**Background**

A household brand that sells online wants a small robot vacuum and mop for flats. It works with the brand's existing docking station, which charges it, empties its dust and refills its water. Buyers send robots back when edges stay dirty, carpets get wet, hair jams the brushes or the parcel arrives damaged.

**Goals**

- Vacuum and mop in one run, with at least 20 kPa of suction. Rated power 85 W, for at least 40 minutes per charge.
- Carry 120 ml of dust and 40 ml of usable water.
- Sweep to within 10 mm of the point of a room corner.
- Mop at least 25 mm past the body's side, on one side at least.
- Keep wet cloth at least 8 mm above the floor on carpet.
- Travel at 0.25 m/s and cross 15 mm door sills.
- Stop at stairs, and on a touch at the front or either flank.
- Brushes, cloths and dust box come out by hand; the battery with a screwdriver.

**Constraints**

- 200,000 a year.
- At most 95 mm high and 3.3 kg. It turns on the spot in a 350 mm gap, soft brushes excepted.
- Docking station, measured from the floor and the robot's rearmost point:
  - two contacts 113 mm apart, 25 to 34 mm high, 20 V, 1.5 A
  - a 38 kHz infrared beam above each contact, 56 mm high
  - water port on the centre line, 62 mm high
  - dust slot in the underside, 96 x 7 mm across the robot, its centre 133.5 mm forward
- IEC 60335-2-2, and IEC 62133-2 for the cells.
- Survives 0.8 m drops in its parcel.
- The maker is an appliance firm with moulding, presswork, machining, electronics and assembly lines, and suppliers for castings, springs, rubber, textiles, motors and batteries.

The designer's answer:

### What a 350 mm gap leaves room for

Everything must turn inside a radius of 175 mm about the wheel axle. I use 155 mm at the nose and 148 mm at the rear wall, and 83 mm of height. Positions below are x forward and y left of the axle's middle, in mm.

The cases that size things are carpet, a 15 mm sill, a room corner, and wet running with the mop lifted, when the rear is heaviest.

### Getting dirt out of edges and corners

| Question | Option | Worked at the limits | Result |
|---|---|---|---|
| Mop past the side | Pad fixed outboard | Its edge turns at 157 + 56 = 213 mm radius, so it needs a 426 mm gap | Fails |
| | Pad on a cross slide | 71 mm of stroke plus guide length, open to water and hair | Loses |
| | Pad on a 46 mm swinging arm | One pivot; stows inside 155 mm | Chosen |
| Corner | Fixed side brush inside the body | At best, from about (96, -90), it needs a 74 mm reach; longer tufts bend more easily at the very point they must clean | Loses |
| | Brush on a 45 mm swinging arm | 66 mm reach is enough | Chosen |
| Lifting the pads | A lift motor for each | Two more motors and gear trains | Loses |
| | Pad motor run backward up a ramp | One ramp and a drag brake per pad | Chosen |
| Main roller | Ahead of the wheel modules, to be wider | From their front end at x 76, its 52 mm bay would reach x 128, across the caster pocket (91 to 135) | Fails |
| | Between the wheels | 142 mm long | Chosen |

The two pads are 112 mm across, behind the wheels. Stowed, their centres are 110 mm apart, so the soft fringes touch. Only the right one swings, so the robot follows walls on its right. The battery lies ahead of the roller, the dust bin behind it, then fan and water tank.

### Keeping the nose down

Fan, tank and wet pads all sit behind the axle. A steel bar of 20 x 56 x 25 mm (0.22 kg) near the caster moves the centre of mass forward by 0.22 x 96.5 / 2.9 = 7 mm. I estimate it then lies 15 mm ahead of the axle dry and 10 mm wet. Without the bar, about 3 mm would be left wet, too little when the robot pulls away. The price is 8% of the mass.

### One gear kit for six drives

All trains draw on shared moulded spur gears; the intermediate ones turn on hardened pins. Acetal teeth run on nylon or steel, never on acetal, and each motor has a steel pinion.

| Axis | Needs | Has |
|---|---|---|
| Wheel, 55:1 | Carpet: 0.2 x 28 N / 2 x 35 mm = 0.10 N m. Sill: 12 N x 28.7 mm = 0.34 N m | 4.5 mN m x 55 x 0.8 = 0.20 N m, 0.8 peak |
| Pad, 52:1 | 2.5 N x 0.6 x 38.5 mm = 0.06 N m, plus about 0.03 for the brake | 0.18 N m |
| Roller, 8:1 | 2.5 N x 0.5 x 19 mm = 0.024 N m | 0.055 N m |
| Side brush, 32:1 | About 0.015 N m (estimate) | 0.028 N m |
| Pad swing | 2.5 N x 0.6 x 46 mm = 0.07 N m | 0.16 N m |
| Brush swing | Less than the pad: only soft tufts touch the floor | 0.16 N m |

Each swing drive works through a tolerance ring that slips at 0.17 N m. At the arm that is 0.17 x 40 / 14 = 0.49 N m, so a knock of about 10 N on the pad's centre moves the arm and spares the teeth.

Each wheel hangs on a 60 mm arm that holds its motor and gearbox, and drops 30 mm. The axle runs in two sintered bushes. From the wheel's load, the inner one carries 12 x 23.2 / 16.2 = 17 N on 5 x 5 mm, or 0.7 MPa.

### Lifting a wet pad without another motor

The pad gear's sleeve ends in a ramp that rises 10 mm in 250 degrees. A cross pin in the spindle rides on it. Forward, a lug drives the pin and a spring presses the pad down with about 2 N. With the pad's weight that makes about 2.5 N on the floor, and 3.5 N at the top of the lift, where the spring is shorter. Backward, two spring-loaded nylon shoes hold the spindle and the pin climbs. That takes 3.5 N x 14.4 mm / 2π = 8 N mm before friction, and I estimate 11 with it. The shoes should hold 16 to 32 N mm. They also drag while mopping, which costs some torque and wears them. Their spring takes up 0.5 mm on each shoe; beyond that a pad would stay down on carpet, so the shoes' life has to be tested before release.

### Air, dust and water

The roller head floats on two pivots, so a rubber bellows joins it to the bin. A riser brings air in about half way up the bin, and it leaves through a pleated filter to a 60 W blower and a grille in the left rear wall. The bin holds about 145 ml on the dirty side, after riser and finger grips.

The tank is 88 x 15 mm inside, with 37 mm between outlet and vent: 49 ml. A twin pump feeds one nozzle per pad. The right nozzle rides on the arm, on a looped hose.

### Pieces and how they are made

At 200,000 a year, moulds pay for nearly every shape. Tall walls get draft, and faces where mould halves shut on each other lean 3 degrees.

| Pieces | Material | Process |
|---|---|---|
| Chassis, upper shell, lid, bumper | PC-ABS | Injection moulding, walls 2 to 2.5 mm |
| Underside covers, fenders, ducts, tank, roller housing, pad discs | ABS | Injection moulding |
| Wheel arms, arm covers, hubs, roller gear plate | PA6-GF30 | Injection moulding |
| Brush arm, mop bases; gears | PA6; PA6 and acetal | Injection moulding; most gear cavities wire-cut |
| Brush cover, mop plates, roller gear cover | Acetal | Injection moulding |
| Bin, front pane | PC | Injection moulding |
| Tyres, roller sleeve, side brush | TPU | Moulded over hub, tube and tufts |
| Motor and swing pinions, clutch hubs | 42CrMo4 | Metal injection moulding |
| Axles, spindles; pad spindles | 304; magnetic 430 | Cold heading |
| Bellows | EPDM | Rubber moulding |
| Gaskets, battery pad | Foam | Die cutting |
| Contacts; counterweight | Phosphor bronze; S235 | Stamping; sawing |

Motors, blower, pump, lidar, camera, sensors and battery are bought. The pack is 14.4 V, 5.2 Ah, cased, with its own protection board.

### Wiring across moving arms

One board over the battery carries 24 plugs at its edges. Leads to wheels, roller head and swinging arms have slack at the pivots; the right pad's lead and hose lie in loops.

### Building it and opening it again

Arms, roller head and pad units are built on the bench. The head goes into the chassis from below, the others from above. Fenders, water tank with its pump, ducts, fan, optics and board follow, then the upper shell, then the bumper from the front. Underside covers, battery, roller, side brush and pads go in from below.

The owner unlatches the guard to lift out the roller, and pulls off side brush, pads and caster. The bin lifts out under a magnetic lid. The battery hatch opens with a blade, and two screws free the pack.

### Check against the brief

The model still lacks the nose runners, the flank switches and the outer rings of hook tape that the table calls for before release.

| Target | Verdict |
|---|---|
| Vacuum and mop in one run, 20 kPa | Both run at once. Blower gives 25 kPa, and by the fan laws about 23 kPa on the 85 - 33 = 52 W left when all else runs at full rating; at the floor, to be tested |
| 85 W | To be tested. Wheels, pads, roller and side brush at full rating take 15.5 W / 0.6 = 26 W, electronics and pump about 7 W; with the fan that is 93 W, so the controller must then slow the fan |
| 40 minutes | Met: 75 Wh / 85 W = 53 minutes at nominal capacity |
| 120 ml dust, 40 ml water | Water met: 49 ml. Dust has about 145 ml of room, but from about 60 ml on it stands above the riser's mouth; filling to 120 ml is to be tested, and if dirt blocks the inlet flap, the riser must be made taller, and the lid's finger grips, which hang 15 mm above its mouth, must make way for the flap |
| Corner within 10 mm | Met: hub to corner 60 mm, reach 66 mm |
| Mop 25 mm past the side | Met on the right: 126 + 56 - 149 = 33 mm |
| Cloth 8 mm up | Not shown at the rim. The lift gives 10 mm above the level on which the tyres stand, but the hook tape holds the cloth only out to 26 mm of its 56 mm radius, and the wet rim may sag by more than the 2 mm to spare. Each disc needs a second ring of tape outside its windows; the sag is then to be measured |
| 0.25 m/s | Met: 80 rpm gives 0.29 m/s |
| 15 mm sill | Missed at the nose. Torque suffices. With both wheels against the sill, the grip of a smooth tyre would have to reach 28.7 / 20 = 1.4, more than rubber finds on wood. So gaps at least 3.6 mm wide run right across the tread: an edge rounded to 3 mm goes in until a lug bears on its top, where the push leans only 52 - 37 = 15 degrees from upright and a grip of 0.27 is enough; a blunter edge asks for more. But the sill meets the caster's fork where its front is almost upright, the caster's radius is only 11 mm, and the underside, 12 mm up, has to slide over the sill. Before release, the nose needs runners that slope from above 15 mm, ahead of the caster's fork, down to the fork's foot at 7 mm, a step the caster can climb. How they pass the front stair sensor and the bumper's moving strip has still to be worked out. Lugs and runners may catch in carpet and are to be tested |
| Stairs | To be tested. Three sensors, none at the rear, so it may only reverse over floor it has crossed |
| Touch | Front met: the switch trips within 1.2 mm of 3 mm travel. Flanks missed on some robots: they go in by only 1.6 mm, which moves the switch by 1.6 x 75 / 140 = 0.9 mm, and it may need 1.2 mm. Before release, each flank needs a switch of its own above the wheel, where the full 1.6 mm reaches it; the left one takes the antenna's place. Their seats and leads, and a new place for the antenna, have still to be worked out, and both switches are to be tested |
| Hand and screwdriver service | Met: no screw holds brushes, cloths or dust box, and two hold the battery |
| 95 mm, 3.3 kg, 350 mm gap | Met: 83 mm, 2.9 kg, 310 mm |
| Docking station | Places met: contacts 113 mm apart, from 24.5 to 34.3 mm high; receivers at 56 mm, port at 62 mm; slot 96 x 7 mm, 148 - 14.5 = 133.5 mm forward. The charger is planned for 20 V, 1.5 A. Emptying through the bin's flap and the door is to be tested |
| Standards, parcel drops | To be tested |
| 200,000 a year | Not shown: the processes suit it, but cycle times, numbers of cavities and cost have still to be worked out |

design.py (build123d, millimetres) builds the pieces and their assembly, and ends with product, the parts list, where each made piece names the folder of its shop programs. Its other words: bodies: what moves as one, the first standing still; joins: how the copies of a body hold; joints: a tree, each at 0 in the pose drawn; lifted: off the floor for this move; flexible: thin and springy; stops: copies that meet at the end of a range; couples: gears, screws, belts and cables; followers: pushed along until they touch; rolls: how it runs on the floor; springs: their two ends; cables: drawn only; order: each copy with the way it comes from, and how far; show: about six seconds of the product at work; along: threaded on before the wire is fixed; tube: a soft hose that may be pinched shut; bends: pressed aside as the other moves; yearly: how many are made in a year; spec: the ratings, loads, sizes and flows of such a product; drives: what moves each axis. Part 1 of 5:

FILE: design.py
import collections
import functools
import math

from build123d import *

# Frame: x forward, y left, z up; the origin lies on the floor under the wheel axle.

# ---------------------------------------------------------------- shop sizes
DRAFT = 0.6  # on every wall over 3 deep
WALL = 2.0  # chassis walls and covers
CASE = 1.4  # gearbox walls
CORNER, CASE_CORNER, RIB_CORNER = WALL / 2, CASE / 2, 0.6  # inside radii where walls meet, and at the roots of ribs
SHUT_OFF = 3  # lean of the edges and steps at which a mould's halves shut on each other
PRESS = 0.04  # interference in plastic; each such fit also has a knurl, groove or bead, or is shut in by its neighbours
PUSH, BOND = 0.02, 0.04  # play of a pin in its seats, and of a D bore that is bonded with retaining compound
RUN = 0.2  # play of a moulded bearing, on the diameter
TINY_PILOT, TINY_BOSS, TINY_GRIP = 1.35, 1.9, 4.4  # thread-forming screw 1.7 x 9.5, through a switch
SMALL_PILOT, SMALL_CLEAR, SMALL_BOSS, SMALL_GRIP = 1.75, 2.4, 2.3, 5.8  # thread-forming screw 2.2 x 6.5: holes, boss radius, hole depth
LARGE_PILOT, LARGE_CLEAR, LARGE_BOSS, LARGE_GRIP = 2.3, 3.2, 3.0, 8.6  # thread-forming screw 2.9 x 9.5

# ---------------------------------------------------------------- body
HEIGHT = 83
BODY_R = 148
BUMPER_R, BUMPER_CENTRE = 149, (6, 0)
SHELL_END, BUMPER_END = -10, -2  # the gap between them on each side
SHELL_RETURN_Y = 139  # how far the shell's ends turn inward, at the top
BUMPER_FOOT, BUMPER_TRAVEL, BUMPER_SWAY = 22, 3, 1.6  # a touch on a flank turns it about one peg, and that flank goes in by the sway
SKIN = 2.5
SHOULDER, RIM_CHAMFER, RIM_WIDTH = 75, 9, 3
BELLY, BELLY_R, BELLY_BLEND, SKIRT_R = 12, 121, 8, 130.5
FLOOR, FLOOR_TOP = 23, 25.5  # the chassis plate
FLOOR_FRONT_R, FLOOR_REAR_R = 136.5, 145.2
DECK, DECK_TOP, DECK_FRONT_R = 76, 78.5, 135.8  # under the lid
LID_R, LID_UNDER, LID_EDGE, LID_TOP = 128, 79.7, 80.4, 82.2
LID_SEAM_X, LID_FIELD_Y, LID_RIB_PITCH = 49.5, -47.5, 4
LID_MAGNETS, LID_GATE = [(105, 0), (-75, 75), (-95, -45)], (-29, 10)
KEYS, KEY_SIZE = [(57.5, -40.5), (72.5, -40.5)], (14.6, 13.6)
FRONT_WINDOW = (40, 33, 70)  # half width, foot, head
PANE = (31, 36, 67)
SIDE_WINDOW, SIDE_ANGLE, SIDE_SILL, WINDOW_BEVEL = (28, 59, 29, 65), -75, 3.5, 0.8
NOTCH = (-57.5, -37.5, 34)  # for the side brush: from, to, head
FLANK = (-150, -117.3, 73.5)  # for the swinging pad: from, to, head
GRILLE_ANGLE, GRILLE_GRID, GRILLE_PITCH, GRILLE_Z, GRILLE_HOLE = 111, (9, 12), 3.4, 49, 2.0
STRIP_R, STRIP_Z = (134, 146.45), (20.9, 22.7)
STRIP_SCREW_R, STRIP_SCREWS = 143.3, {"long": (88, 52, 17.5, -17.5), "short": (-63.5, -88)}
STRIP_SEAT, BUMPER_BOSS_TOP = 24.3, 31.5
BUMPER_PEG = (140, 26)
BUMPER_RIB_X, BUMPER_RIB_Y, BUMPER_SPRING_Z, BUMP_SWITCH_Z, BUMPER_RIB_FOOT = 136.5, 55, 66, 40, 37
POSTS = [(-18.5, 139), (-18.5, -139), (93, 40), (93, -40), (-113, -44), (-28, 76)]  # the last four
POST_TOP, POST_BORE = 67, 3.3
CLIFFS, CLIFF_SIZE, CLIFF_Z = [((140.5, 0), 90), ((52, 130), -14), ((52, -130), 14)], (19, 7), 17
CARPET, CARPET_R = (124.5, -29), 7
PLUG_SLOT = (8.6, 5.2)  # passes the three-pole plug of a floor sensor
HATCH = (44, 92.5, -70.5, 79.5)
HATCH_HOOKS, HOOK_WIDTH, HOOK_CATCH = (60, 71), 6, 0.8
PORT_DOOR, FINGER_RECESS = (-19, -9, 52.5), (-24, 77.5, 92)
FRONT_COVER_SCREWS = [(52, -65), (89.7, -28), (89.7, 55)]  # under the hatch
REAR_COVER_SCREWS = [(-33, 66), (-33, -66), (-63, 0)]  # under the pads

# ---------------------------------------------------------------- gears: one kit for all drives
SHIFT, BACKLASH = 0.3, 0.16  # in modules
FINE, MEDIUM, COARSE = 0.5, 0.8, 1.0
PINION, WHEEL, IDLER, AXLE_TEETH, PAD_TEETH, SECTOR_TEETH, SWING_TEETH = 11, 44, 22, 38, 36, 40, 14
FINE_STEP = FINE * (PINION + WHEEL) / 2
IDLER_STEP, SPINDLE_STEP = MEDIUM * (PINION + IDLER) / 2, MEDIUM * IDLER
SWING_STEP = MEDIUM * (SECTOR_TEETH + SWING_TEETH) / 2
LAYERS = (1.7, 4.6, 7.5)  # where each wheel begins, from the motor's face
WHEEL_FACE, PINION_FACE, LAST_FACE, BOX_DEPTH = 2.5, 4, 3.5, 11.3
FINE_GATE, MEDIUM_GATE, SPINDLE_GATE, PAD_GATE = 5, 6, 7, 7.7  # radii of the pin gates on the gears' backs
GATE_GROOVE = (2, 0.4)  # width and depth of the groove in which a gate's vestige runs free
MOTOR_SHAFT, ROLLER_SHAFT, SWING_SHAFT, MOTOR_PINION_FACE = (2, 0.4), (2.3, 0.4), (3, 0.5), 3.6  # D shafts: diameter, depth of the flat
MOTOR_BOSS, ROLLER_BOSS, BRUSH_BOSS = (6.5, 1.5), (10, 2), (6.1, 1.6)  # the motors' pilots: diameter, height
GEAR_PIN, PIN_FLOOR, PIN_FLOAT = 2, 0.6, 0.1  # the pins are caught in blind holes at both ends
LONG_PIN, SHORT_PIN, THICK_PIN = 11.8, 9.8, 15.8  # ISO 3096 needle rollers: never longer, and 0.27 shorter at most
ROLLER_PIN_Z, BRUSH_PIN_Z, MOP_PIN_Z = 1.6, (20, 21.2), (21.3, 23.5)  # where they begin
SWING_PINION_Z, SWING_FACE_WIDTH, SWING_PLATE_Z, SWING_FACE = 26.4, 6, 34.9, 36.4
CLUTCH_D, CLUTCH_BORE, CLUTCH_FOOT = 5, 6.4, 23.4  # a tolerance ring between hub and swing pinion slips at 0.17 N m
SWITCH_HINGE, SWITCH_LEVER, SWITCH_SLOPE, SWITCH_PINS, SWITCH_THICK = (-5.4, 5.3), 10.8, 19.5, 3.25, 5.8  # long-stroke lever switch 13 x 6, from the middle of its holes
SWITCH_TIP, SWITCH_PRESSED = 5.3, 6.1  # the lever's tip: to the side, and its height when pressed; it stands free at 9, switches at 8.3 +-0.4 and bottoms at 5.8

# ---------------------------------------------------------------- drive wheels
TYRE_R, TYRE_WIDTH, HUB_R, TREAD_BLOCKS = 35, 18, 30.5, 22
ARM_Y = 113  # the gearbox's inner face
ARM_GEARS = (FINE_STEP, FINE_STEP + MEDIUM * (PINION + WHEEL) / 2)
ARM_LENGTH = ARM_GEARS[1] + COARSE * (PINION + AXLE_TEETH) / 2
PIVOT_Z, ARM_DROP = 40, 30.5
ARM_SLOPE = math.degrees(math.asin((PIVOT_Z - TYRE_R) / ARM_LENGTH))
PIVOT_X = ARM_LENGTH * math.cos(math.radians(ARM_SLOPE))
ARM_LOW, ARM_HIGH = 8.4, 13.3  # inside heights of the stepped cover
ARM_SCREWS = [(19.2, 13.2), (19.2, -13.2), (ARM_LENGTH + 23.3, 0)]
TRUNNION_R, STUB_R, AXLE_D, AXLE_FLATS, AXLE_THREAD = 13.8, 3.5, 5, 4.2, 5.2  # the last: depth of the M2 for the hub
LUG, LUG_PEG = [(-6, 10), (10, 8), (10, 31), (1.5, 31)], (5.6, 26.4)  # from the pivot, in x and z
WELL = [(-38.5, 93.3), (76.4, 93.3), (76.4, 121.2), (74.4, 123.2), (52.5, 123.2), (42, 128.3), (33.5, 128.3), (30.5, 131.2), (-28.5, 131.2, 1), (-28.5, 122.5), (-38.5, 122.5)]
FENDER_ROOF, FENDER_WALL, FENDER_SCREWS = 58.5, 2, [(-44.5, 113), (-14, 87.5), (81.5, 118.7)]
SPRING_Y, SPRING_POST_X, SPRING_BARB_Z = 119, -5, 69

# ---------------------------------------------------------------- caster
CASTER, CASTER_POCKET_R, CASTER_TRAIL, CASTER_R, CASTER_WIDTH = (113, 0), 22.2, 9, 11, 18
FORK_R, FORK_RIM, FORK_TOP, STEM_D, STEM_Z = 21, 24.2, 30.5, 4, (24, 44.4)
CASTER_PIN, CASTER_BARB = (3, 22), 0.25  # the wheel's pin snaps up into the fork, past a barb ahead of each end
CASTER_FINGER, CASTER_SLIT = (1.5, 15.5), 1  # the finger that carries a barb: its thickness and the height of its root; the slit round it
STEM_BOSS_TOP, STEM_RING, STEM_RING_Z = 41, (2.8, 1), 41.9  # an O-ring on the stem keeps the caster in, and lets a hand pull it out

# ---------------------------------------------------------------- roller head
ROLLER, ROLLER_R, ROLLER_HALF, SLEEVE_R, CORE_R = (21, 19), 19, 71, 10.5, 8  # its axis in x and z
VANES, VANE_TWIST, ROW_LAG, TUFT_PITCH, ROLLER_POSE = 3, 60, 30, 3.7, 49
ROW_DEPTH = 1.4  # of the channels that hold the bristle rows
HOOD_R, HOOD_FOOT = 20.2, 8
HEAD_PIVOT, HEAD_FLOAT, HEAD_PEG_R = (50, 17), (-2.5, 4.5), 2.5  # the head's weight presses brush and lip onto the floor, and it can sink 1.3 more at the roller
HEAD_TAB = (-9.5, 60, 68, 16.6, 18.35)  # the stops of its float: tip, from, to, foot, top
HEAD_GEAR_Y, HEAD_END_Y, HEAD_BAR = 75.5, 88.2, (-6, 13, 20)  # the end bars: rear, foot, top
ROLLER_MOTOR, HEAD_SCREWS = (14, 55.5), [(-0.3, 29), (38.3, 36)]
MOUTH = (24, 28, 38)  # half width, sill, head
COLLAR_X, COLLAR_SEAT, COLLAR_SCREWS = (-2.4, -0.9), -0.1, [(13, 48.3), (-13, 48.3)]  # the clamp on the bellows' cuff, with its screws in y and z
GUARD, GUARD_Z, GUARD_OPENING = (-5, 42.5, 90.5), 4, (7, 34.5, 75.5)
SKID_TIP = (52.5, 10.2)  # the front tabs slope up to here, and lead the head over a sill
GUARD_LATCHES, GUARD_CATCH, GUARD_STUDS, GUARD_STUD_PITCH, GUARD_RIB_PITCH = (-2.5, 40), 1, 7, 20, 18
LATCH_WIDTH, LATCH_ROOT = 5, GUARD_Z + 1.5
SPINDLE_D, SPINDLE_FLATS, SPINDLE_GROOVE, DOG_SQUARE = 4, 3.4, (2.8, -11.6, -10.4), 6.6  # the groove: diameter, from, to
HEAD_BAY = (-8, 44.2, 91.3)

# ---------------------------------------------------------------- side brush
BRUSH_HUB, BRUSH_PIVOT, BRUSH_SWING = (102, -107), (104, -62), (-26, 14)  # the pivot
BRUSH_FOOT, BRUSH_RIM, BRUSH_TRAY_Z = 21, 29.6, 17  # the last: the underside of the chassis' tray for its pivot
BRUSH_FACE = BRUSH_FOOT + CASE + BOX_DEPTH
BRUSH_ARMS, BRUSH_REACH, BRUSH_HUB_R = (0, -73, -146), 66, 10
BRUSH_SECOND, BRUSH_SCREWS, BRUSH_SWING_ANGLE = (17, -5), [(26.8, 5), (-8, -5.5)], 85
BRUSH_FRAME_SCREW, BRUSH_HOME = (89, -48.5), (17, -20)  # the second: where a sensor sees the stowed arm

# ---------------------------------------------------------------- mop
PAD_R, PAD_HOLE_R, PAD_STOWED, PAD_LIFT, PAD_FRINGE = 56, 11, (-82, -55), 10, 90
PILE, BACKING, TAPE, DISC_R, DISC_TOP, DISC_WINDOWS = 4, 1, 0.5, 53, 9, 6
MOP_GEARS = (MEDIUM * (PINION + PAD_TEETH) / 2, MEDIUM * (PINION + PAD_TEETH) / 2 + FINE_STEP)
MOP_LENGTH = MOP_GEARS[1] + FINE_STEP
MOP_IN, MOP_OUT, MOP_SWING_ANGLE = -60, 42, 32  # from the pad to its pivot, stowed and swung out; to the swing motor
MOP_FOOT, MOP_SHELF, MOP_TOP = 22.4, 28, 72
MOP_FACE = MOP_FOOT + CASE + BOX_DEPTH
MOP_NOSE, MOP_NOSE_R, MOP_BASE_R, TAIL_R = (-1.6, 0.6), 19.2, 17.5, 14.5
MOP_SCREWS, MOP_HOOD_SCREWS = [(12.4, 13.2), (12.4, -13.2)], [(27, 9), (27, -9)]
MOP_SPINDLE_D, MOP_SPINDLE_FLATS, MOP_SPINDLE_Z, CROSS_PIN_Z, CROSS_PIN_REACH = 6, 5, (4.5, 47), 44, 6.4
RAMP_TURN, PAD_DIP = 250, 2  # the turn that lifts the pad, and how far it may sink below the floor's level
RAMP_DIP = RAMP_TURN * PAD_DIP / PAD_LIFT
LIFT_CAP = (37.5, 58.5, 68.4)  # foot, shoulder, roof
MOP_GUARD_R, MOP_GUARD_ARC, MOP_GUARD_Z = 47, (-166, -54), 20.5
BRAKE_TOP, BRAKE_SEAT_R, BRAKE_JOURNAL_R, GARTER = 26.6, 5.4, 6.5, (7.6, 1.5)  # the drag brake on each spindle; its spring's bore and coil
BRAKE_KEY, BRAKE_TAKE_UP = 1.4, 0.5  # the keys between its shoes, and how far each shoe can close in as it wears
ARM_NOZZLE, ARM_NOZZLE_TOP, MOP_HOME = (27, 19.2), 31, (16, 18.6)  # the swinging pad's own nozzle, and where a sensor sees the stowed arm

# ---------------------------------------------------------------- air, water and electrics
BIN, BIN_Z, BIN_WALL, BIN_DRAFT = [(-11, -66), (-11, 66), (-57, 44), (-57, -44)], (26, 77.4), 2, 1
BIN_WINDOW, FILTER = (20, 29.5, 40), (-52, -45, 36)  # inlet and outlet are alike
RISER = (-22.8, 23, 50, 1.6)  # it takes the inlet up above the dirt: back, half width, top, wall
BIN_PORT = [(-24.8, -23), (-24.8, 23), (-36.6, 11), (-36.6, -11)]  # for emptying, as large as the inlet
BIN_LEDGE = 1.7  # how far the lid's catches stand out, so that the windows over its barbs lie outside the seal
BIN_CATCH_Z, BIN_CATCH, THIN_FOAM, SQUEEZED = 65.5, 0.8, 1.5, 1  # the lid's hooks; a thin foam seal, free and fitted
INLET_X, INLET_SCREW, INLET_TOP = (-9.6, -8.1), (-5.8, 34.2), 42  # the frame between bellows and bin
FAN, FAN_R, FAN_Z, FAN_EARS = (-90, 0), 27, (44.4, 60), [(-65.5, 21), (-65.5, -21), (-116, -18)]
FAN_OUTLET = (-117.4, -102.4, 30)
DUCT_FRONT, DUCT_TOP, DUCT_SCREWS = -58.4, 43, [(-76, 26.3), (-76, -26.3)]
EXHAUST_Z, EXHAUST_SCREWS = 42, [(-111, 70), (-78, 113)]
TANK_X, TANK_R, TANK_HALF, TANK_Z, REFILL_Z, TANK_VENT = -124, 143.6, 46, (FLOOR_TOP, 74.8), 62, (30, 69.8)
PUMP, PUMP_R, PUMP_HALF, NOZZLE = (-114.5, 33.4), 7, 30, (-87, 25.5)  # the pump's axis in x and z; the left pad's nozzle
SOCKET_D, SOCKET_END, PUMP_SEAL_X, HOSE = 6.4, -128.6, -125.2, (2, 4)  # the tank's outlet, in which the pump's spigot seals; the hoses' bore and outside
DOCK_EYE_Z, DOCK_EYE_HOLE = 56, 7  # an infrared receiver above each contact steers it backward into the dock
CONTACT_ANGLES, CONTACT_Z, CONTACT_SCREW_R = (157.5, 202.5), 34, 140
BATTERY, BATTERY_Z = (45.9, 83.9, -58.2, 74.8), (14.4, 52.4)
BATTERY_SCREWS, BATTERY_EAR = [(65, -63.4), (89.2, 66)], 1.6  # the pack hangs from the chassis by two ears; the hatch only covers it
WEIGHT, WEIGHT_Z, WEIGHT_THREAD, WEIGHT_SCREWS = (86.5, 106.5, -23, 33), (27.8, 52.8), 7, [(92, -18.5), (92, 28.5)]  # a steel bar that keeps the nose down against water, fan and wet pads
BLADES, BLADE_PITCH, BLADE_Z = (74.1, 54), 3.96, (52.5, 57.5)  # the pack plugs straight onto four blades under the board
BOARD_Z, BOARD_THICK = 59, 1.6
BOARD = [(14, -66), (87.5, -66), (87.5, -33), (100, -33), (100, 33), (87.5, 33), (87.5, 46.5), (112, 46.5), (112, 78), (36, 78), (36, 26), (14, 26)]
BOARD_SCREWS = [(x, y) for x in (50, 75) for y in (-53, 8, 66)]
SPEAKER, INNER_WALL_Y, ANTENNA_Z, ANTENNA_SOCKET = (106, 64), (135.5, 137.9), 68, (90, 69)
BRACKET_X, BRACKET_HALF, BRACKET_Z, BRACKET_SCREW = (119, 142.9), 41.5, (30, 73), (123.5, 45.5)
STAY_Y, STAY_LENGTH, STAY_FOOT, STAY_LEAD = (50, 51.6), 7, 63, 1.5  # a lug on each front rib of the deck, behind the bracket's spring seats


# ---------------------------------------------------------------- sketches and features
def polar(r, angle, about=(0, 0)):
    return (about[0] + r * math.cos(math.radians(angle)), about[1] + r * math.sin(math.radians(angle)))


def lean(foot, z):
    """How far a tall wall's draft takes it in between two heights."""
    return (z - foot) * math.tan(math.radians(0.5))


def heading(a, b):
    return math.degrees(math.atan2(b[1] - a[1], b[0] - a[0]))


def apex(a, ra, b, rb, side):
    """The point ra from a and rb from b, to the left (1) or right (-1) of the line from a to b."""
    d = math.dist(a, b)
    return polar(ra, heading(a, b) + side * math.degrees(math.acos((ra * ra + d * d - rb * rb) / (2 * ra * d))), a)


def both(*points):
    """Each point and its mirror image on the other side of the centre line."""
    return [(x, s * y) for x, y in points for s in (1, -1)]


def upward(face):
    return face if face.normal_at().Z > 0 else Face(Wire([e.reversed() for e in reversed(face.outer_wire().order_edges())]), face.inner_wires())


def disc(r, at=(0, 0)):
    return Face(Wire.make_circle(r, Plane((*at, 0))))


def discs(r, places):
    return [disc(r, at) for at in places]


def outline(*points, r=0):
    """A closed outline through corners (x, y) or (x, y, radius); a list [x, y] is a point on an arc between its neighbours."""
    corners = [p for p in points if not isinstance(p, list)]
    edges = []
    for k, p in enumerate(points):
        if not isinstance(p, list):
            q = points[(k + 1) % len(points)]
            edges.append(Edge.make_three_point_arc(p[:2], q, points[(k + 2) % len(points)][:2]) if isinstance(q, list) else Edge.make_line(p[:2], q[:2]))
    face = Face(Wire(edges))
    for p in corners:
        if radius := p[2] if len(p) > 2 else r:
            face = face.fillet_2d(radius, [face.vertices().sort_by_distance((*p[:2], 0))[0]])
    return upward(face)


def rect(x0, x1, y0, y1, r=0):
    (x0, x1), (y0, y1) = sorted((x0, x1)), sorted((y0, y1))
    return outline((x0, y0), (x1, y0), (x1, y1), (x0, y1), r=r)


def turned(face, angle, at=(0, 0)):
    return face.moved(Location((*at, 0), angle))


def mirrored(face):
    return upward(face.mirror(Plane.XZ))


def pair(*faces):
    return [*faces, *map(mirrored, faces)]


def bar(a, b, width):
    return turned(rect(0, math.dist(a, b), -width / 2, width / 2), heading(a, b), a)


def hexagon(flats, at=(0, 0)):
    return outline(*(polar(flats / math.sqrt(3), 60 * k, at) for k in range(6)))


def sector(r0, r1, a0, a1, about=(0, 0), r=0):
    mid = (a0 + a1) / 2
    inner = (polar(r0, a1, about), list(polar(r0, mid, about)), polar(r0, a0, about)) if r0 else (about,)
    return outline(polar(r1, a0, about), list(polar(r1, mid, about)), polar(r1, a1, about), *inner, r=r)


def wedge(r0, r1, a0, a1):
    return outline(polar(r0, a0), polar(r1, a0), polar(r1, a1), polar(r0, a1))


def belt(*wheels, more=0):
    """The outline of a belt laid anticlockwise round circles (centre, radius), each larger by more."""
    wheels = [(c, r + more) for c, r in wheels]
    ways = [heading(a, b) - math.degrees(math.acos((ra - rb) / math.dist(a, b))) for (a, ra), (b, rb) in zip(wheels, wheels[1:] + wheels[:1])]
    points = []
    for k, (c, r) in enumerate(wheels):
        start, sweep = ways[k - 1], (ways[k] - ways[k - 1]) % 360
        points += [polar(r, start, c), list(polar(r, start + sweep / 2, c)), polar(r, start + sweep, c)]
    return outline(*points)


def region(*faces, less=(), within=None):
    """One sketch from several outlines."""
    with BuildSketch() as sketch:
        add(list(faces))
        if less:
            add(list(less), mode=Mode.SUBTRACT)
        if within:
            add(within, mode=Mode.INTERSECT)
    found = [upward(f) for f in sketch.faces()]
    return found[0] if len(found) == 1 else found


def grown(face, by):
    return upward(Face(face.outer_wire().offset_2d(by, kind=Kind.INTERSECTION)))


def drafted(face, z0, z1, draft=None):
    """The prism of an outline that has its size at z0 and narrows toward z1."""
    draft = (DRAFT if abs(z1 - z0) > 3.001 else 0) if draft is None else draft
    prism = Solid.extrude(face.moved(Pos(0, 0, z0)), (0, 0, z1 - z0))
    sides = [f for f in prism.faces() if abs(f.normal_at().Z) < 0.5]
    return prism.draft(sides, Plane((0, 0, z0), z_dir=(0, 0, z1 - z0)), draft) if draft else prism


def boss(faces, z0, z1, draft=None, on=Plane.XY, mode=Mode.ADD):
    """Extrudes outlines from their root at z0 to z1, with draft."""
    add([drafted(f, z0, z1, draft).moved(on.location) for f in (faces if isinstance(faces, list) else [faces])], mode=mode)


def pocket(faces, z0, z1, draft=None, on=Plane.XY):
    """Cuts outlines from their mouth at z0 to z1, with draft."""
    boss(faces, z0, z1, draft, on, Mode.SUBTRACT)


def capped(face, z0, z1, r, draft=None):
    """A drafted prism with rounded edges at z1; cut from a piece, it leaves a fillet between floor and walls."""
    prism = drafted(face, z0, z1, draft)
    return prism.fillet(r, prism.edges().group_by(Axis.Z)[-1 if z1 > z0 else 0])


def rounded(solid, r, *open_ends):
    """The solid with all its sharp edges rounded, but for those that lie at these heights."""
    sides = collections.defaultdict(list)
    for face in solid.faces():
        for edge in face.edges():
            sides[edge].append(face.normal_at(edge @ 0.5))
    return solid.fillet(r, [edge for edge, normals in sides.items() if normals[0].get_angle(normals[-1]) > 5 and all(abs((edge @ 0.5).Z - z) > 0.01 for z in open_ends)])


def root_fillets(faces, z, way, r, within):
    """Fillets round walls of these outlines, which rise (way 1) or hang (-1) from a face at z, as far as within reaches. Their toes lie just inside wall and face."""
    toe, room = z - way * 0.02, Compound([drafted(f, z - way * 0.01, z + way * 2 * r, 0) for f in (within if isinstance(within, list) else [within])])
    fillets = []
    for face in faces:
        stub, slab = drafted(face, toe, toe + way * 1.2 * r, 3), drafted(disc(BODY_R * 2), toe, toe - way)
        foot = slab.fuse(stub).solid()
        ground = foot.faces().filter_by(Plane.XY).group_by(Axis.Z)[1][0]
        fillets += foot.fillet(r, ground.inner_wires()[0].edges()).intersect(room).solids()
    add(fillets)


def holes(d, places, z0, z1, on=Plane.XY):
    pocket(discs(d / 2, places), z0, z1, 0, on)


def pilots(places, z, way, d=SMALL_PILOT, depth=SMALL_GRIP, on=Plane.XY):
    """Cored holes for thread-forming screws, from z up (way 1) or down (-1)."""
    pocket(discs(d / 2, places), z, z + way * depth, 0.5, on)


def spring_arm(profile, x, width, root):
    """A snap arm from its profile in y and z; its sides lean like those of the steel under its barb."""
    return drafted(profile, x - width, x + width, 0).moved(FORWARD.location) & drafted(rect(x - width / 2, x + width / 2, -200, 200), root, root + 25, SHUT_OFF)


def rod(r, a, b):
    way = Vector(b) - Vector(a)
    return Solid.make_cylinder(r, way.length, Plane(a, z_dir=way))


def ring(r0, r1, at=(0, 0)):
    return Face(disc(r1, at).outer_wire(), [disc(r0, at).outer_wire()])


def rim(face, width):
    """The band of that width round an outline (inside it, if negative)."""
    inner, outer = (face, grown(face, width)) if width > 0 else (grown(face, width), face)
    return Face(outer.outer_wire(), [inner.outer_wire()])


def twisted(face, z0, z1, angle):
    return Solid.extrude_linear_with_rotation(face.moved(Pos(0, 0, z0)), (0, 0, z0), (0, 0, z1 - z0), angle)


def facing(angle, about=(0, 0)):
    """An upright plane whose normal points outward at that angle; its y is the height."""
    return Plane((*about, 0), x_dir=(*polar(1, angle + 90), 0), z_dir=(*polar(1, angle), 0))


SIDEWAYS = Plane.XZ  # sketches in x and z; its normal is -y
FORWARD = Plane.YZ  # sketches in y and z; its normal is +x


def spun(*profile, about=(0, 0), start=0, sweep=360):
    """A solid of revolution about an upright axis, from corners (r, z)."""
    return Solid.revolve(outline(*profile).moved(Plane.XZ.location), sweep, Axis.Z).moved(Location((*about, 0), start))


def lead_in(d, places, z, way, size=0.3):
    """Chamfers the mouths of holes that run from z up (way 1) or down (-1)."""
    add([spun((0, z), (d / 2 + size, z), (d / 2 - 0.1, z + way * (size + 0.1)), (0, z + way * (size + 0.1)), about=at) for at in places], mode=Mode.SUBTRACT)


def barb(start, way, length):
    """A spigot with a ridge and a cone, for the hoses."""
    return spun((0, 0), (1.2, 0), (1.2, length - 2.2), (1.45, length - 2.2), (0.95, length), (0, length)).moved(Plane(start, z_dir=way).location)


def teeth(module, count, shift=None):
    """An involute spur gear, 20 degrees, with a tooth on +x. Pinions are shifted out and wheels in by the same amount."""
    shift, angle = shift or (SHIFT if count < 17 else -SHIFT), math.radians(20)
    pitch = module * count / 2
    base, top, root = pitch * math.cos(angle), pitch + module * (1 + shift - 0.1 * (count < 17)), pitch - module * (1.3 - shift)
    involute = lambda a: math.tan(a) - a
    half = lambda r: math.degrees((math.pi / 2 + 2 * shift * math.tan(angle) - BACKLASH / 2) / count + involute(angle) - involute(math.acos(min(base / r, 1))))
    low = max(base, root)
    mid, points = (low + top) / 2, []
    for k in range(count):
        a = 360 * k / count
        flank = lambda s: [polar(root, a + s * half(low))] * (low > root + 0.02) + [polar(low, a + s * half(low)), list(polar(mid, a + s * half(mid))), polar(top, a + s * half(top))]
        points += flank(-1) + flank(1)[::-1]
    return outline(*points)


# ---------------------------------------------------------------- places that follow from the sizes
MOP_PIVOT = polar(MOP_LENGTH, MOP_IN, PAD_STOWED)
PAD_OUT = polar(-MOP_LENGTH, MOP_OUT, MOP_PIVOT)
LEFT_PAD, LEFT_PIVOT = (PAD_STOWED[0], -PAD_STOWED[1]), (MOP_PIVOT[0], -MOP_PIVOT[1])
MOP_SWING_MOTOR = polar(SWING_STEP, MOP_SWING_ANGLE, MOP_PIVOT)
BRUSH_SWING_MOTOR = polar(SWING_STEP, BRUSH_SWING_ANGLE, BRUSH_PIVOT)
SWING_EARS = [(10.5, 4), (10.5, -4)]  # from a swing motor, away from its pivot
BRUSH_LENGTH, BRUSH_ANGLE = math.dist(BRUSH_PIVOT, BRUSH_HUB), heading(BRUSH_PIVOT, BRUSH_HUB)
BRUSH_NOSE = (BRUSH_LENGTH, 0)
BRUSH_FIRST = apex((0, 0), FINE_STEP, BRUSH_SECOND, FINE_STEP, 1)
BRUSH_IDLER = apex(BRUSH_SECOND, IDLER_STEP, BRUSH_NOSE, SPINDLE_STEP, -1)
ROLLER_FIRST = polar(FINE_STEP, -55, ROLLER_MOTOR)
ROLLER_IDLER = apex(ROLLER_FIRST, IDLER_STEP, ROLLER, SPINDLE_STEP, -1)


def around(points, angle, at):
    return [polar(math.hypot(*p), heading((0, 0), p) + angle, at) for p in points]


def strip_screws(*which):
    return [polar(STRIP_SCREW_R, a, BUMPER_CENTRE) for name in which or STRIP_SCREWS for a in STRIP_SCREWS[name]]


MOP_SWING_SCREWS = around(SWING_EARS, MOP_SWING_ANGLE, MOP_SWING_MOTOR)
BRUSH_FRAME_SCREWS = [*around(SWING_EARS, BRUSH_SWING_ANGLE, BRUSH_SWING_MOTOR), BRUSH_FRAME_SCREW]
LEFT_MOP_SCREWS = around(MOP_SCREWS, -MOP_IN, LEFT_PAD)
CONTACT_SCREWS = [polar(CONTACT_SCREW_R, a) for a in CONTACT_ANGLES]
DOCK_EYE_R = BODY_R - SKIN - lean(FLOOR, DOCK_EYE_Z) - 0.12
DOCK_EYE_HOLES = [(polar(DOCK_EYE_R, a)[1], DOCK_EYE_Z) for a in CONTACT_ANGLES]


def lug_back(z):
    """Where the back of a wheel arm's lug stands at a height, with the wheel fully down."""
    a, b = around([LUG[0], LUG[3]], ARM_DROP, (PIVOT_X, PIVOT_Z))
    return a[0] + (b[0] - a[0]) * (z - a[1]) / (b[1] - a[1])


# The left switches, whose levers look forward. What presses a lever stops on the moulding that carries the switch, so only that moulding's tolerance counts.
BUMPER_STOP_X = BUMPER_RIB_X + lean(BUMP_SWITCH_Z, BUMPER_SPRING_Z) - BUMPER_TRAVEL
DROP_SWITCH = (lug_back(FENDER_ROOF + FENDER_WALL + 4.5) - SWITCH_PRESSED, ARM_Y - 0.4 - SWITCH_TIP)
BUMP_SWITCH = (BUMPER_STOP_X - SWITCH_PRESSED, BUMPER_RIB_Y - 0.5)
DROP_PIN, DROP_SCREW = ((DROP_SWITCH[0], DROP_SWITCH[1] + s * SWITCH_PINS) for s in (1, -1))
BUMP_PIN, BUMP_SCREW = ((BUMP_SWITCH[0], BUMP_SWITCH[1] + s * SWITCH_PINS) for s in (-1, 1))


# ---------------------------------------------------------------- gears and shafts
def d_shaft(shaft, play=0):
    """The section of a motor's shaft, with its flat toward +y."""
    d, flat = shaft
    return region(disc((d + play) / 2), less=[rect(-d, d, (d + play) / 2 - flat, d)])


def pinion(shaft):
    with BuildPart() as gear:
        boss(teeth(FINE, PINION), 0, MOTOR_PINION_FACE, 0)
        pocket(d_shaft(shaft, BOND), 0, MOTOR_PINION_FACE, 0)
    return gear.part


@functools.cache
def make_motor_pinion():
    return pinion(MOTOR_SHAFT)


def make_roller_pinion():
    return pinion(ROLLER_SHAFT)


def cluster(wheel_module, face, pinion_module, pinion_face, pin):
    with BuildPart() as gear:
        boss(teeth(wheel_module, WHEEL), 0, face, 0)
        boss(teeth(pinion_module, PINION), face, face + pinion_face, 0)
        holes(pin + 0.15, [(0, 0)], 0, face + pinion_face)
        lead_in(pin + 0.15, [(0, 0)], 0, 1)
    return gear.part


@functools.cache
def make_fine_cluster():
    return cluster(FINE, WHEEL_FACE, FINE, PINION_FACE, GEAR_PIN)


@functools.cache
def make_medium_cluster():
    return cluster(FINE, WHEEL_FACE, MEDIUM, PINION_FACE, GEAR_PIN)


@functools.cache
def make_coarse_cluster():
    return cluster(MEDIUM, 3.1, COARSE, 5.3, 3)


@functools.cache
def make_axle_gear():
    with BuildPart() as gear:
        boss(teeth(COARSE, AXLE_TEETH), ARM_LOW + 0.1, ARM_HIGH - 0.4, 0)
        pocket(disc(15), ARM_HIGH - 0.4, 10.9)
        boss(disc(5.2), ARM_LOW + 0.1, LAYERS[0])  # hub
        holes(AXLE_D - PRESS, [(0, 0)], 0, ARM_HIGH)
        pocket(disc(AXLE_D / 2 + 0.2), LAYERS[0], 6, 2)  # lead-in
    return gear.part


def plain_gear(bore, shift):
    with BuildPart() as gear:
        boss(teeth(MEDIUM, IDLER, shift), 0, LAST_FACE, 0)
        pocket(ring(3.8, 6), LAST_FACE, 2)
        holes(bore, [(0, 0)], 0, LAST_FACE)
        lead_in(bore, [(0, 0)], 0, 1)
    return gear.part


@functools.cache
def make_idler():
    return plain_gear(GEAR_PIN + 0.15, -SHIFT)


@functools.cache
def make_spindle_gear():
    return plain_gear(SPINDLE_D - PRESS, SHIFT)


@functools.cache
def make_swing_pinion():
    with BuildPart() as gear:
        boss(teeth(MEDIUM, SWING_TEETH), 0, SWING_FACE_WIDTH, 0)
        holes(CLUTCH_BORE, [(0, 0)], 0, SWING_FACE_WIDTH)
        lead_in(CLUTCH_BORE, [(0, 0)], 0, 1)
    return gear.part


@functools.cache
def make_clutch_hub():
    """Carries the swing pinion on a tolerance ring, which slips when the arm is knocked."""
    r, tail = CLUTCH_D / 2, SWING_PINION_Z + SWING_FACE_WIDTH - CLUTCH_FOOT
    with BuildPart() as hub:
        add(spun((0, 0), (r, 0), (r, tail - 0.3), (r - 0.3, tail), (0, tail)))
        pocket(d_shaft(SWING_SHAFT, BOND), 0, SWING_FACE_WIDTH + 0.5, 0)
    return hub.part


def hex_shaft(d, flats, start, shoulder, end):
    """A shaft with a hexagon at its lower end."""
    with BuildPart() as shaft:
        add(spun((0, start), (flats / 2 - 0.2, start), (d / 2, start + 0.6), (d / 2, end - 0.3), (d / 2 - 0.3, end), (0, end)))
        pocket(region(disc(d), less=[hexagon(flats)]), start, shoulder, 0)
    return shaft.part


AXLE_Z, SPINDLE_Z = (-14.5, -6, 15.8), (-13.2, -6.4, 6.7)  # tip, end of the hexagon, far end


@functools.cache
def make_axle():
    """Knurled under its gear, and tapped for the hub's screw."""
    tip, drilled = AXLE_Z[0], AXLE_Z[0] + AXLE_THREAD + 1
    with BuildPart() as axle:
        add(hex_shaft(AXLE_D, AXLE_FLATS, *AXLE_Z))
        add(spun((0, tip), (1, tip), (1, tip + AXLE_THREAD), (0.8, tip + AXLE_THREAD), (0.8, drilled), (0, drilled + 0.48)), mode=Mode.SUBTRACT)
    return axle.part


@functools.cache
def make_spindle():
    """Knurled under its gear, which stands on z = 0; the bead of the side brush or the drive dog snaps into its groove."""
    d, start, end = SPINDLE_GROOVE
    with BuildPart() as spindle:
        add(hex_shaft(SPINDLE_D, SPINDLE_FLATS, *SPINDLE_Z))
        pocket(ring(d / 2, SPINDLE_D), start, end)
    return spindle.part


def bead(bore, z=0):
    """The ring in a hexagon socket that catches in a spindle's groove."""
    _, start, end = SPINDLE_GROOVE
    return spun((bore / 2, z + start + 0.35), (2, z + start + 0.05), (2, z + end - 0.05), (bore / 2, z + end - 0.35))


def gate_groove(r, at, z, way):
    """Sinks the face at z where the vestige of a gear's gate sweeps over it"""
    width, depth = GATE_GROOVE
    pocket(ring(r - width / 2, r + width / 2, at), z, z + way * depth, 30)


def motor_seat(at, angle, pitch, screw, z0, z1, pilot=MOTOR_BOSS):
    """The pilot bore and the two screw holes of a motor's face."""
    holes(pilot[0] + 0.1, [at], z0, z1)
    holes(screw + 0.3, [polar(s * pitch / 2, angle, at) for s in (1, -1)], z0, z1)


# ---------------------------------------------------------------- drive wheels
def arm_outline(more=0):
    middle = ((ARM_GEARS[1], 0), 18.8)
    return belt(((0, 0), TRUNNION_R - CASE), middle, ((ARM_LENGTH, 0), 20.4), middle, more=more)


def arm_step(more=0):
    return belt(((ARM_GEARS[1], 0), 7.3), ((ARM_LENGTH, 0), 20.2), more=more)


def on_arm(point):
    """A point given from the pivot in x and z, in the left arm's own coordinates."""
    return around([(-point[0], point[1])], ARM_SLOPE, (0, 0))[0]


def wheel_arm(side):
    """The gearbox's inner plate. Its x runs from the pivot to the axle, its z outward."""
    axle, pins = (ARM_LENGTH, 0), [(x, 0) for x in ARM_GEARS]
    with BuildPart() as arm:
        lug = outline(*((*on_arm(p), r) for p, r in zip(LUG, (0, 0, 3, 3))))
        boss(region(arm_outline(CASE), disc(3, ARM_SCREWS[2]), lug), 0, CASE)
        boss(region(lug, less=[disc(TRUNNION_R - 0.5)]), 0, -2.2, 1)
        boss(disc(2, on_arm(LUG_PEG)), CASE, 9)  # the spring's peg
        boss(disc(TRUNNION_R + 0.35), 0, -23.5, 0.85)  # motor sleeve, which is the inner trunnion
        boss([rect(-0.8, 0.8, s * 13, s * 15.6) for s in (1, -1)], 0, -19.3, 0.5)  # its shoulders
        boss(disc(6.2, axle), 0, -5)
        root_fillets([disc(TRUNNION_R + 0.33), disc(6.18, axle)], 0, -1, CASE_CORNER, region(arm_outline(CASE - 0.2), within=rect(4, 100, -30, 30)))
        add(capped(disc(12.6), -23.5, 0, CASE_CORNER, 0.85), mode=Mode.SUBTRACT)
        boss(disc(3.4, pins[1]), CASE, LAYERS[1] - 0.1)
        root_fillets([disc(3.38, pins[1])], CASE, 1, CASE_CORNER, arm_outline())
        gate_groove(MEDIUM_GATE, pins[0], CASE, -1)
        motor_seat((0, 0), 90, 17, 2.5, 0, CASE)
        holes(9 - PRESS, [axle], -5, 0)  # sintered bush 5 x 9 x 5
        lead_in(9, [axle], -5, 1)
        holes(AXLE_D + 0.6, [axle], 0, CASE)
        boss([region(disc(2.2, pins[0]), less=[disc(TRUNNION_R - 0.5)]), disc(2.5, pins[1])], 0, -0.8)
        holes(GEAR_PIN + PUSH, pins[:1], 0, CASE)
        holes(3 + PUSH, pins[1:], 0, LAYERS[1])
        holes(SMALL_CLEAR, ARM_SCREWS, 0, CASE)
        if side < 0:
            mirror(about=Plane.XZ, mode=Mode.REPLACE)
    return arm.part


def make_left_wheel_arm():
    return wheel_arm(1)


def make_right_wheel_arm():
    return wheel_arm(-1)

@functools.cache
def make_arm_cover():
    axle, pins = (ARM_LENGTH, 0), [(x, 0) for x in ARM_GEARS]
    with BuildPart() as cover:
        add(capped(arm_outline(CASE), CASE, ARM_LOW + CASE, CASE_CORNER + CASE))
        add(capped(arm_step(CASE), ARM_LOW - CASE_CORNER, ARM_HIGH + CASE, CASE_CORNER + CASE))
        root_fillets([arm_step(CASE - 0.02)], ARM_LOW + CASE, 1, CASE_CORNER, region(arm_outline(-1), within=rect(0, ARM_LENGTH, -30, 30)))
        boss(disc(2.6, ARM_SCREWS[2]), CASE, ARM_LOW + CASE)
        add([capped(arm_outline(), CASE, ARM_LOW, CASE_CORNER), capped(arm_step(), ARM_LOW - CASE_CORNER, ARM_HIGH, CASE_CORNER)], mode=Mode.SUBTRACT)
        boss([belt((at, 2.2), ((at[0] - 0.5, 1.2 * at[1]), 1.3)) for at in ARM_SCREWS[:2]], ARM_LOW, CASE)
        boss(disc(6, axle), ARM_HIGH + CASE, 17.4)  # the outer bearing's boss
        boss(disc(6, axle), ARM_HIGH, 11.2)
        holes(9 - PRESS, [axle], 11.2, 16.2)  # sintered bush 5 x 9 x 5
        lead_in(9, [axle], 11.2, 1)
        boss(disc(STUB_R), ARM_LOW + CASE, 12.8)  # outer trunnion
        pocket(disc(STUB_R - CASE), ARM_LOW, 11.4)
        boss(disc(2, pins[0]), ARM_LOW + CASE, SHORT_PIN + PIN_FLOAT + PIN_FLOOR)
        boss(disc(2.6, pins[1]), ARM_HIGH + CASE, THICK_PIN + PIN_FLOAT + PIN_FLOOR)
        holes(GEAR_PIN + 0.05, pins[:1], ARM_LOW, SHORT_PIN + PIN_FLOAT)
        holes(3.05, pins[1:], ARM_HIGH, THICK_PIN + PIN_FLOAT)
        pilots(ARM_SCREWS, CASE, 1)
    return cover.part


HUB_Z, HUB_SEAT = (-0.5 - TYRE_WIDTH, -0.5), AXLE_Z[0] - 1.8


@functools.cache
def make_wheel_hub():
    """Dished toward the gearbox, whose bearing boss it shrouds."""
    inner, outer = HUB_Z
    with BuildPart() as hub:
        boss(disc(HUB_R), inner, outer)
        add(capped(disc(HUB_R - SKIN), outer, inner + SKIN, SKIN / 2), mode=Mode.SUBTRACT)
        boss(disc(4.6), inner + SKIN, AXLE_Z[1])
        boss(ring(6.8, 8.6), inner + SKIN, -3, 1)  # dust lip
        fillet([edge for edge in hub.edges().filter_by_position(Axis.Z, inner + SKIN - 0.01, inner + SKIN + 0.01) if edge.radius < HUB_R / 2], 0.9)
        ribs = [turned(rect(4, HUB_R - 1.5, -0.6, 0.6), a) for a in range(0, 360, 60)]
        boss(ribs, inner + SKIN, -9)
        root_fillets(ribs, inner + SKIN, 1, RIB_CORNER, ring(7.7, HUB_R - 2))
        pocket(hexagon(AXLE_FLATS + 0.08), AXLE_Z[1], AXLE_Z[0], 0)
        lead_in(AXLE_FLATS + 0.08, [(0, 0)], AXLE_Z[1], -1, 0.6)
        holes(4.6, [(0, 0)], inner, HUB_SEAT)  # for the screw
        holes(2.2, [(0, 0)], inner, AXLE_Z[0])
    return hub.part


@functools.cache
def make_tyre():
    inner, outer = HUB_Z
    middle = (inner + outer) / 2
    with BuildPart() as tyre:
        add(spun((HUB_R - 1, inner), (TYRE_R, inner, 1.5), (TYRE_R, outer, 1.5), (HUB_R - 1, outer)))
        pocket(disc(HUB_R), inner, outer)
        gaps = [360 * (k + 0.5) / TREAD_BLOCKS for k in range(TREAD_BLOCKS)]  # right across the tread, so that a sill's edge goes in
        pocket([turned(rect(TYRE_R - 2, TYRE_R + 1, -2, 2), a) for a in gaps], outer + 1, inner - 1)
        for end in (inner - 1, outer + 1):
            cells = [sector(HUB_R + 1, TYRE_R - 1.7, *(a + 360 * part / TREAD_BLOCKS for part in (0.3, 0.7))) for a in gaps]
            pocket(cells, end, end + math.copysign(2.2, middle - end), 0)  # ribbed side walls
    return tyre.part


def lug_slot():
    """The slot in the fender whose ends stop the arm's lug."""
    return rect(lug_back(FENDER_ROOF + FENDER_WALL), PIVOT_X + LUG[1][0], ARM_Y - 2.6, WELL[3][1] - 0.4)


def saddles():
    return [rod(TRUNNION_R + RUN, (PIVOT_X, 89, PIVOT_Z), (PIVOT_X, 95, PIVOT_Z)), rod(STUB_R + RUN / 2, (PIVOT_X, 122, PIVOT_Z), (PIVOT_X, 127, PIVOT_Z))]


def mudguard_outline(less):
    return rect(-36, 36, WELL[0][1] - FENDER_WALL + 0.3 + less, ARM_Y + 2.2 - less)


def mudguard(less):
    """The arch over the tyre; less is 0 outside and the wall inside."""
    arch = rod(TYRE_R + 3.4 - less, (0, 80, TYRE_R), (0, 130, TYRE_R))
    foot = FENDER_ROOF - CORNER
    return rounded((arch & drafted(mudguard_outline(less), foot, 80)).solid(), CORNER + FENDER_WALL - less, foot)


def spring_post_taper(front):
    """The spring's post and the window under its barb, as far as front; their sides lean alike."""
    return drafted(rect(SPRING_POST_X - 3.9, front, SPRING_Y - 2.4, SPRING_Y + 2.4), FENDER_ROOF, SPRING_BARB_Z + 2, SHUT_OFF)


def fender(side):
    """The upper half of the wheel well"""
    top = FENDER_ROOF + FENDER_WALL
    well = outline(*WELL, r=CORNER + 0.3)
    outside = grown(well, FENDER_WALL)
    with BuildPart() as part:
        add(capped(outside, PIVOT_Z, top, CORNER + FENDER_WALL))
        add(mudguard(0))
        root_fillets([mudguard_outline(0.03)], top, 1, CORNER, rect(-24, 24, ARM_Y + 1, 120))
        boss([belt((at, 3.4), (root, 3.4)) for at, root in zip(FENDER_SCREWS, [(-40, 113), (-14, 92), (77, 118.7)])], PIVOT_Z, PIVOT_Z + WALL)
        add([capped(well, PIVOT_Z, FENDER_ROOF, CORNER), mudguard(FENDER_WALL), *saddles()], mode=Mode.SUBTRACT)
        pocket(lug_slot(), FENDER_ROOF - CORNER, top)
        add(drafted(rect(SPRING_POST_X - 2.4, SPRING_POST_X + 2, 0, 200), top, SPRING_BARB_Z + 2) & spring_post_taper(0))  # the spring's post and its barb
        boss(rect(SPRING_POST_X - 3.2, SPRING_POST_X, SPRING_Y - 1.6, SPRING_Y + 1.6), SPRING_BARB_Z, SPRING_BARB_Z + 2)
        add(drafted(rect(-20, SPRING_POST_X - 2, 0, 200), FENDER_ROOF, SPRING_BARB_Z) & spring_post_taper(0), mode=Mode.SUBTRACT)
        boss(rect(SPRING_POST_X - 1.4, SPRING_POST_X + 1.4, ARM_Y + 1.5, SPRING_Y), top, top + 4)  # ties the post to the arch
        boss(rect(PIVOT_X + LUG[1][0], WELL[1][0] + 1, ARM_Y - 2.4, ARM_Y + 1.6), FENDER_ROOF, FENDER_ROOF - 2)  # deepens the stop that carries the robot
        boss(disc(0.98, DROP_PIN), top, top + 3)
        boss(disc(TINY_BOSS, DROP_SCREW), FENDER_ROOF, FENDER_ROOF - 3)
        pilots([DROP_SCREW], top, -1, TINY_PILOT, TINY_GRIP)
        holes(LARGE_CLEAR, FENDER_SCREWS, PIVOT_Z, PIVOT_Z + WALL)
        if side < 0:
            mirror(about=Plane.XZ, mode=Mode.REPLACE)
    return part.part


def make_left_fender():
    return fender(1)


def make_right_fender():
    return fender(-1)


def coil(outer, wire, length):
    with BuildPart() as spring:
        boss(ring(outer / 2 - wire, outer / 2), 0, length, 0)
    return spring.part


WHEEL_SPRING = (7, 0.8, PIVOT_X + LUG_PEG[0] - SPRING_POST_X + 4)  # outside, wire, fitted length inside its hooks, which go round post and peg
PAD_SPRING = (5.8, 0.4, LIFT_CAP[2] - MOP_SPINDLE_Z[1])
BUMPER_SPRING = (6, 0.5, BUMPER_RIB_X - BRACKET_X[0] - 2)


@functools.cache
def make_wheel_spring():
    return coil(*WHEEL_SPRING)


@functools.cache
def make_pad_spring():
    return coil(*PAD_SPRING)


@functools.cache
def make_bumper_spring():
    return coil(*BUMPER_SPRING)


# ---------------------------------------------------------------- caster
def fork_slot(more=0):
    return rect(-FORK_R - 3, CASTER_R - CASTER_TRAIL + 1 + more, -CASTER_WIDTH / 2 - 0.5 - more, CASTER_WIDTH / 2 + 0.5 + more, 2 + more)


def fork_bowl(less=0):
    return spun((0, 7 + less), (FORK_R - 0.2 - less, 7 + less, 9 - less), (FORK_R - less, FORK_RIM), (0, FORK_RIM))


def make_caster_fork():
    (d, length), (thick, root), x = CASTER_PIN, CASTER_FINGER, -CASTER_TRAIL
    r, end = d / 2, length / 2
    rear, front = x + r - CASTER_SLIT, x + r + thick + CASTER_SLIT  # of the slit
    with BuildPart() as fork:
        add(fork_bowl())
        add(rounded((fork_bowl(1.5) - drafted(fork_slot(2.4), 7, 25)).solid(), 0.75, FORK_RIM), mode=Mode.SUBTRACT)
        add(drafted(rect(-CASTER_TRAIL - 3.2, 3.2 - CASTER_TRAIL, -CASTER_PIN[1] / 2 - 1.5, CASTER_PIN[1] / 2 + 1.5), 7, 25) & fork_bowl(0.7))  # behind the ends of the wheel's pin
        add([drafted(face, 7, root + CASE) & fork_bowl(0.7) for face in pair(rect(rear - CASE, front + CASE, end, end + CASTER_SLIT + CASE))])  # behind the slits
        add(capped(fork_slot(), 7, FORK_RIM - 1.6, 0.8), mode=Mode.SUBTRACT)
        boss(disc(4.2), FORK_RIM - 1.6, FORK_TOP)
        root_fillets([disc(4.18)], FORK_RIM, 1, 0.8, disc(5.2))
        holes(STEM_D - PRESS, [(0, 0)], FORK_TOP, STEM_Z[0] - 0.2)
        lead_in(STEM_D, [(0, 0)], FORK_TOP, -1)
        slit = region(rect(rear, front, -end - CASTER_SLIT, end + CASTER_SLIT), less=[rect(x + r - 0.05, x + r + thick, -end, end)])
        add(capped(slit, CASTER_R, root, 0.4), mode=Mode.SUBTRACT)
        pocket(region(slit, less=[rect(x, x + r, -end, end)]), CASTER_R, 6, -DRAFT)
        throat = outline((x - r, CASTER_R), (x - r, CASTER_R - 1.2), (x - r - 0.4, 6), (x + r + 0.4, 6), (x + r - CASTER_BARB, CASTER_R - 1.2), (x + r - CASTER_BARB, CASTER_R))
        pocket(region(disc(r, (x, CASTER_R)), throat), -end - 0.1, end + 0.1, 0, SIDEWAYS)
    return fork.part


def make_caster_wheel():
    half = CASTER_WIDTH / 2
    with BuildPart() as wheel:
        add(spun((1.7, -half), (CASTER_R - 2.2, -half), [CASTER_R, 0], (CASTER_R - 2.2, half), (1.7, half), (1.55, 0)))
        for s in (1, -1):
            pocket(ring(3.6, 7.3), s * half, s * 1.2)
    return wheel.part


def make_caster_stem():
    (foot, tip), r, (bore, cord) = STEM_Z, STEM_D / 2, STEM_RING
    with BuildPart() as stem:
        add(spun((0, foot), (r - 0.3, foot), (r, foot + 0.5), (r, tip - 0.5), (r - 0.3, tip), (0, tip)))
        pocket(ring(bore / 2, STEM_D), STEM_RING_Z - 0.7 * cord, STEM_RING_Z + 0.7 * cord)
    return stem.part


# ---------------------------------------------------------------- roller head
def hood_section(more, foot):
    x, z, r = *ROLLER, HOOD_R + more
    flare = (z - foot) * math.tan(math.radians(DRAFT))
    return outline((x - r - flare, foot), (x + r + flare, foot), (x + r, z), [x, z + r], (x - r, z))


def mouth(more=0):
    return rect(-MOUTH[0] - more, MOUTH[0] + more, MOUTH[1] - more, MOUTH[2] + more, 3 + more)


def head_bar():
    rear, foot, top = HEAD_BAR
    return outline((rear, foot), (HEAD_PIVOT[0] + 3.5, foot + 1.4, 2), (HEAD_PIVOT[0] + 3.5, top, 2), (rear, top))


SPOUT_X, END_WALL_Y, BLOCK_Y = -2.5, -75.6, (-79.8, -74.6)


def make_roller_housing():
    """Open below and toward the gearbox"""
    x, z = ROLLER
    rear, _, top = HEAD_BAR
    between = lambda y0, y1: drafted(rect(-20, 60, y0, y1), HOOD_FOOT, 45)
    with BuildPart() as housing:
        add(drafted(hood_section(1.6, HOOD_FOOT), -HEAD_GEAR_Y, 100, 0).moved(SIDEWAYS.location) & between(2.2 - HEAD_END_Y, 100))
        boss(mouth(1.6), 14, SPOUT_X, 0.5, FORWARD)
        for y, top_z in COLLAR_SCREWS:  # lugs for the bellows' collar
            lug = drafted(belt(((y, top_z), SMALL_BOSS - 0.1), ((y, MOUTH[2] - 3), SMALL_BOSS + 0.05)), -5, 10, 0).moved(FORWARD.location)
            add(lug & drafted(rect(COLLAR_SEAT, COLLAR_SEAT + SMALL_GRIP + 0.2, -20, 20), MOUTH[2] + 1, top_z + 4))
        pilots(COLLAR_SCREWS, COLLAR_SEAT, 1, depth=5, on=FORWARD)
        for at in HEAD_SCREWS:  # lugs for the gearbox's screws
            lug = belt((at, 2.3), ((at[0], HOOD_FOOT - 3), 2.7))
            add(drafted(lug, -HEAD_GEAR_Y, 0, 0).moved(SIDEWAYS.location) & between(HEAD_GEAR_Y - 8, 100))
        side = outline((rear, HOOD_FOOT), (x + HOOD_R + 2, HOOD_FOOT), (HEAD_PIVOT[0] + 3.5, top - 5.6, 2), (HEAD_PIVOT[0] + 3.4, top, 2), (rear + 0.2, top))
        add(drafted(side, 80, 100, 0).moved(SIDEWAYS.location) & between(-HEAD_END_Y, 2.4 - HEAD_END_Y))
        add(rod(HEAD_PEG_R, (HEAD_PIVOT[0], -HEAD_END_Y + 1, HEAD_PIVOT[1]), (HEAD_PIVOT[0], -80, HEAD_PIVOT[1])))
        boss(pair(rect(HEAD_TAB[0], x - HOOD_R - 0.5, *HEAD_TAB[1:3])), *HEAD_TAB[3:])
        room = drafted(hood_section(0, HOOD_FOOT), -100, 100, 0).moved(SIDEWAYS.location)
        add([rounded((room & between(*ends)).solid(), CASE_CORNER, HOOD_FOOT) for ends in ((END_WALL_Y, 90), (4 - HEAD_END_Y, END_WALL_Y - 1.4))], mode=Mode.SUBTRACT)
        boss(rect(x - 0.9, x + 0.9, BLOCK_Y[0], END_WALL_Y - 1), z + HOOD_R + 0.5, z + 6.1)  # stop and slot of the bearing block
        pocket(rect(x - 6.25, x + 6.25, END_WALL_Y - 3, END_WALL_Y + 1), HOOD_FOOT, z + 6.1, 0.5)
        comb = [rect(y - 0.8, y + 0.8, MOUTH[2] - 3, MOUTH[2] + 1) for y in range(-18, 19, 6)]
        pocket(region(mouth(), less=comb), SPOUT_X, 16, 0.5, FORWARD)
        pilots(HEAD_SCREWS, -HEAD_GEAR_Y, 1, on=SIDEWAYS)
    return housing.part


def head_gear_outline(more=0):
    return belt((ROLLER, 10.3), (ROLLER_FIRST, 11.9), (ROLLER_MOTOR, 11), (ROLLER_IDLER, 9.9), more=more)


HEAD_COVER_SCREWS = [(-0.5, 45.5), (35, 28)]
HEAD_PLANE = Plane((0, HEAD_GEAR_Y, 0), x_dir=(1, 0, 0), z_dir=(0, 1, 0))  # the gearbox's own frame, in which y points down


def flipped(points):
    return [(x, -y) for x, y in points]
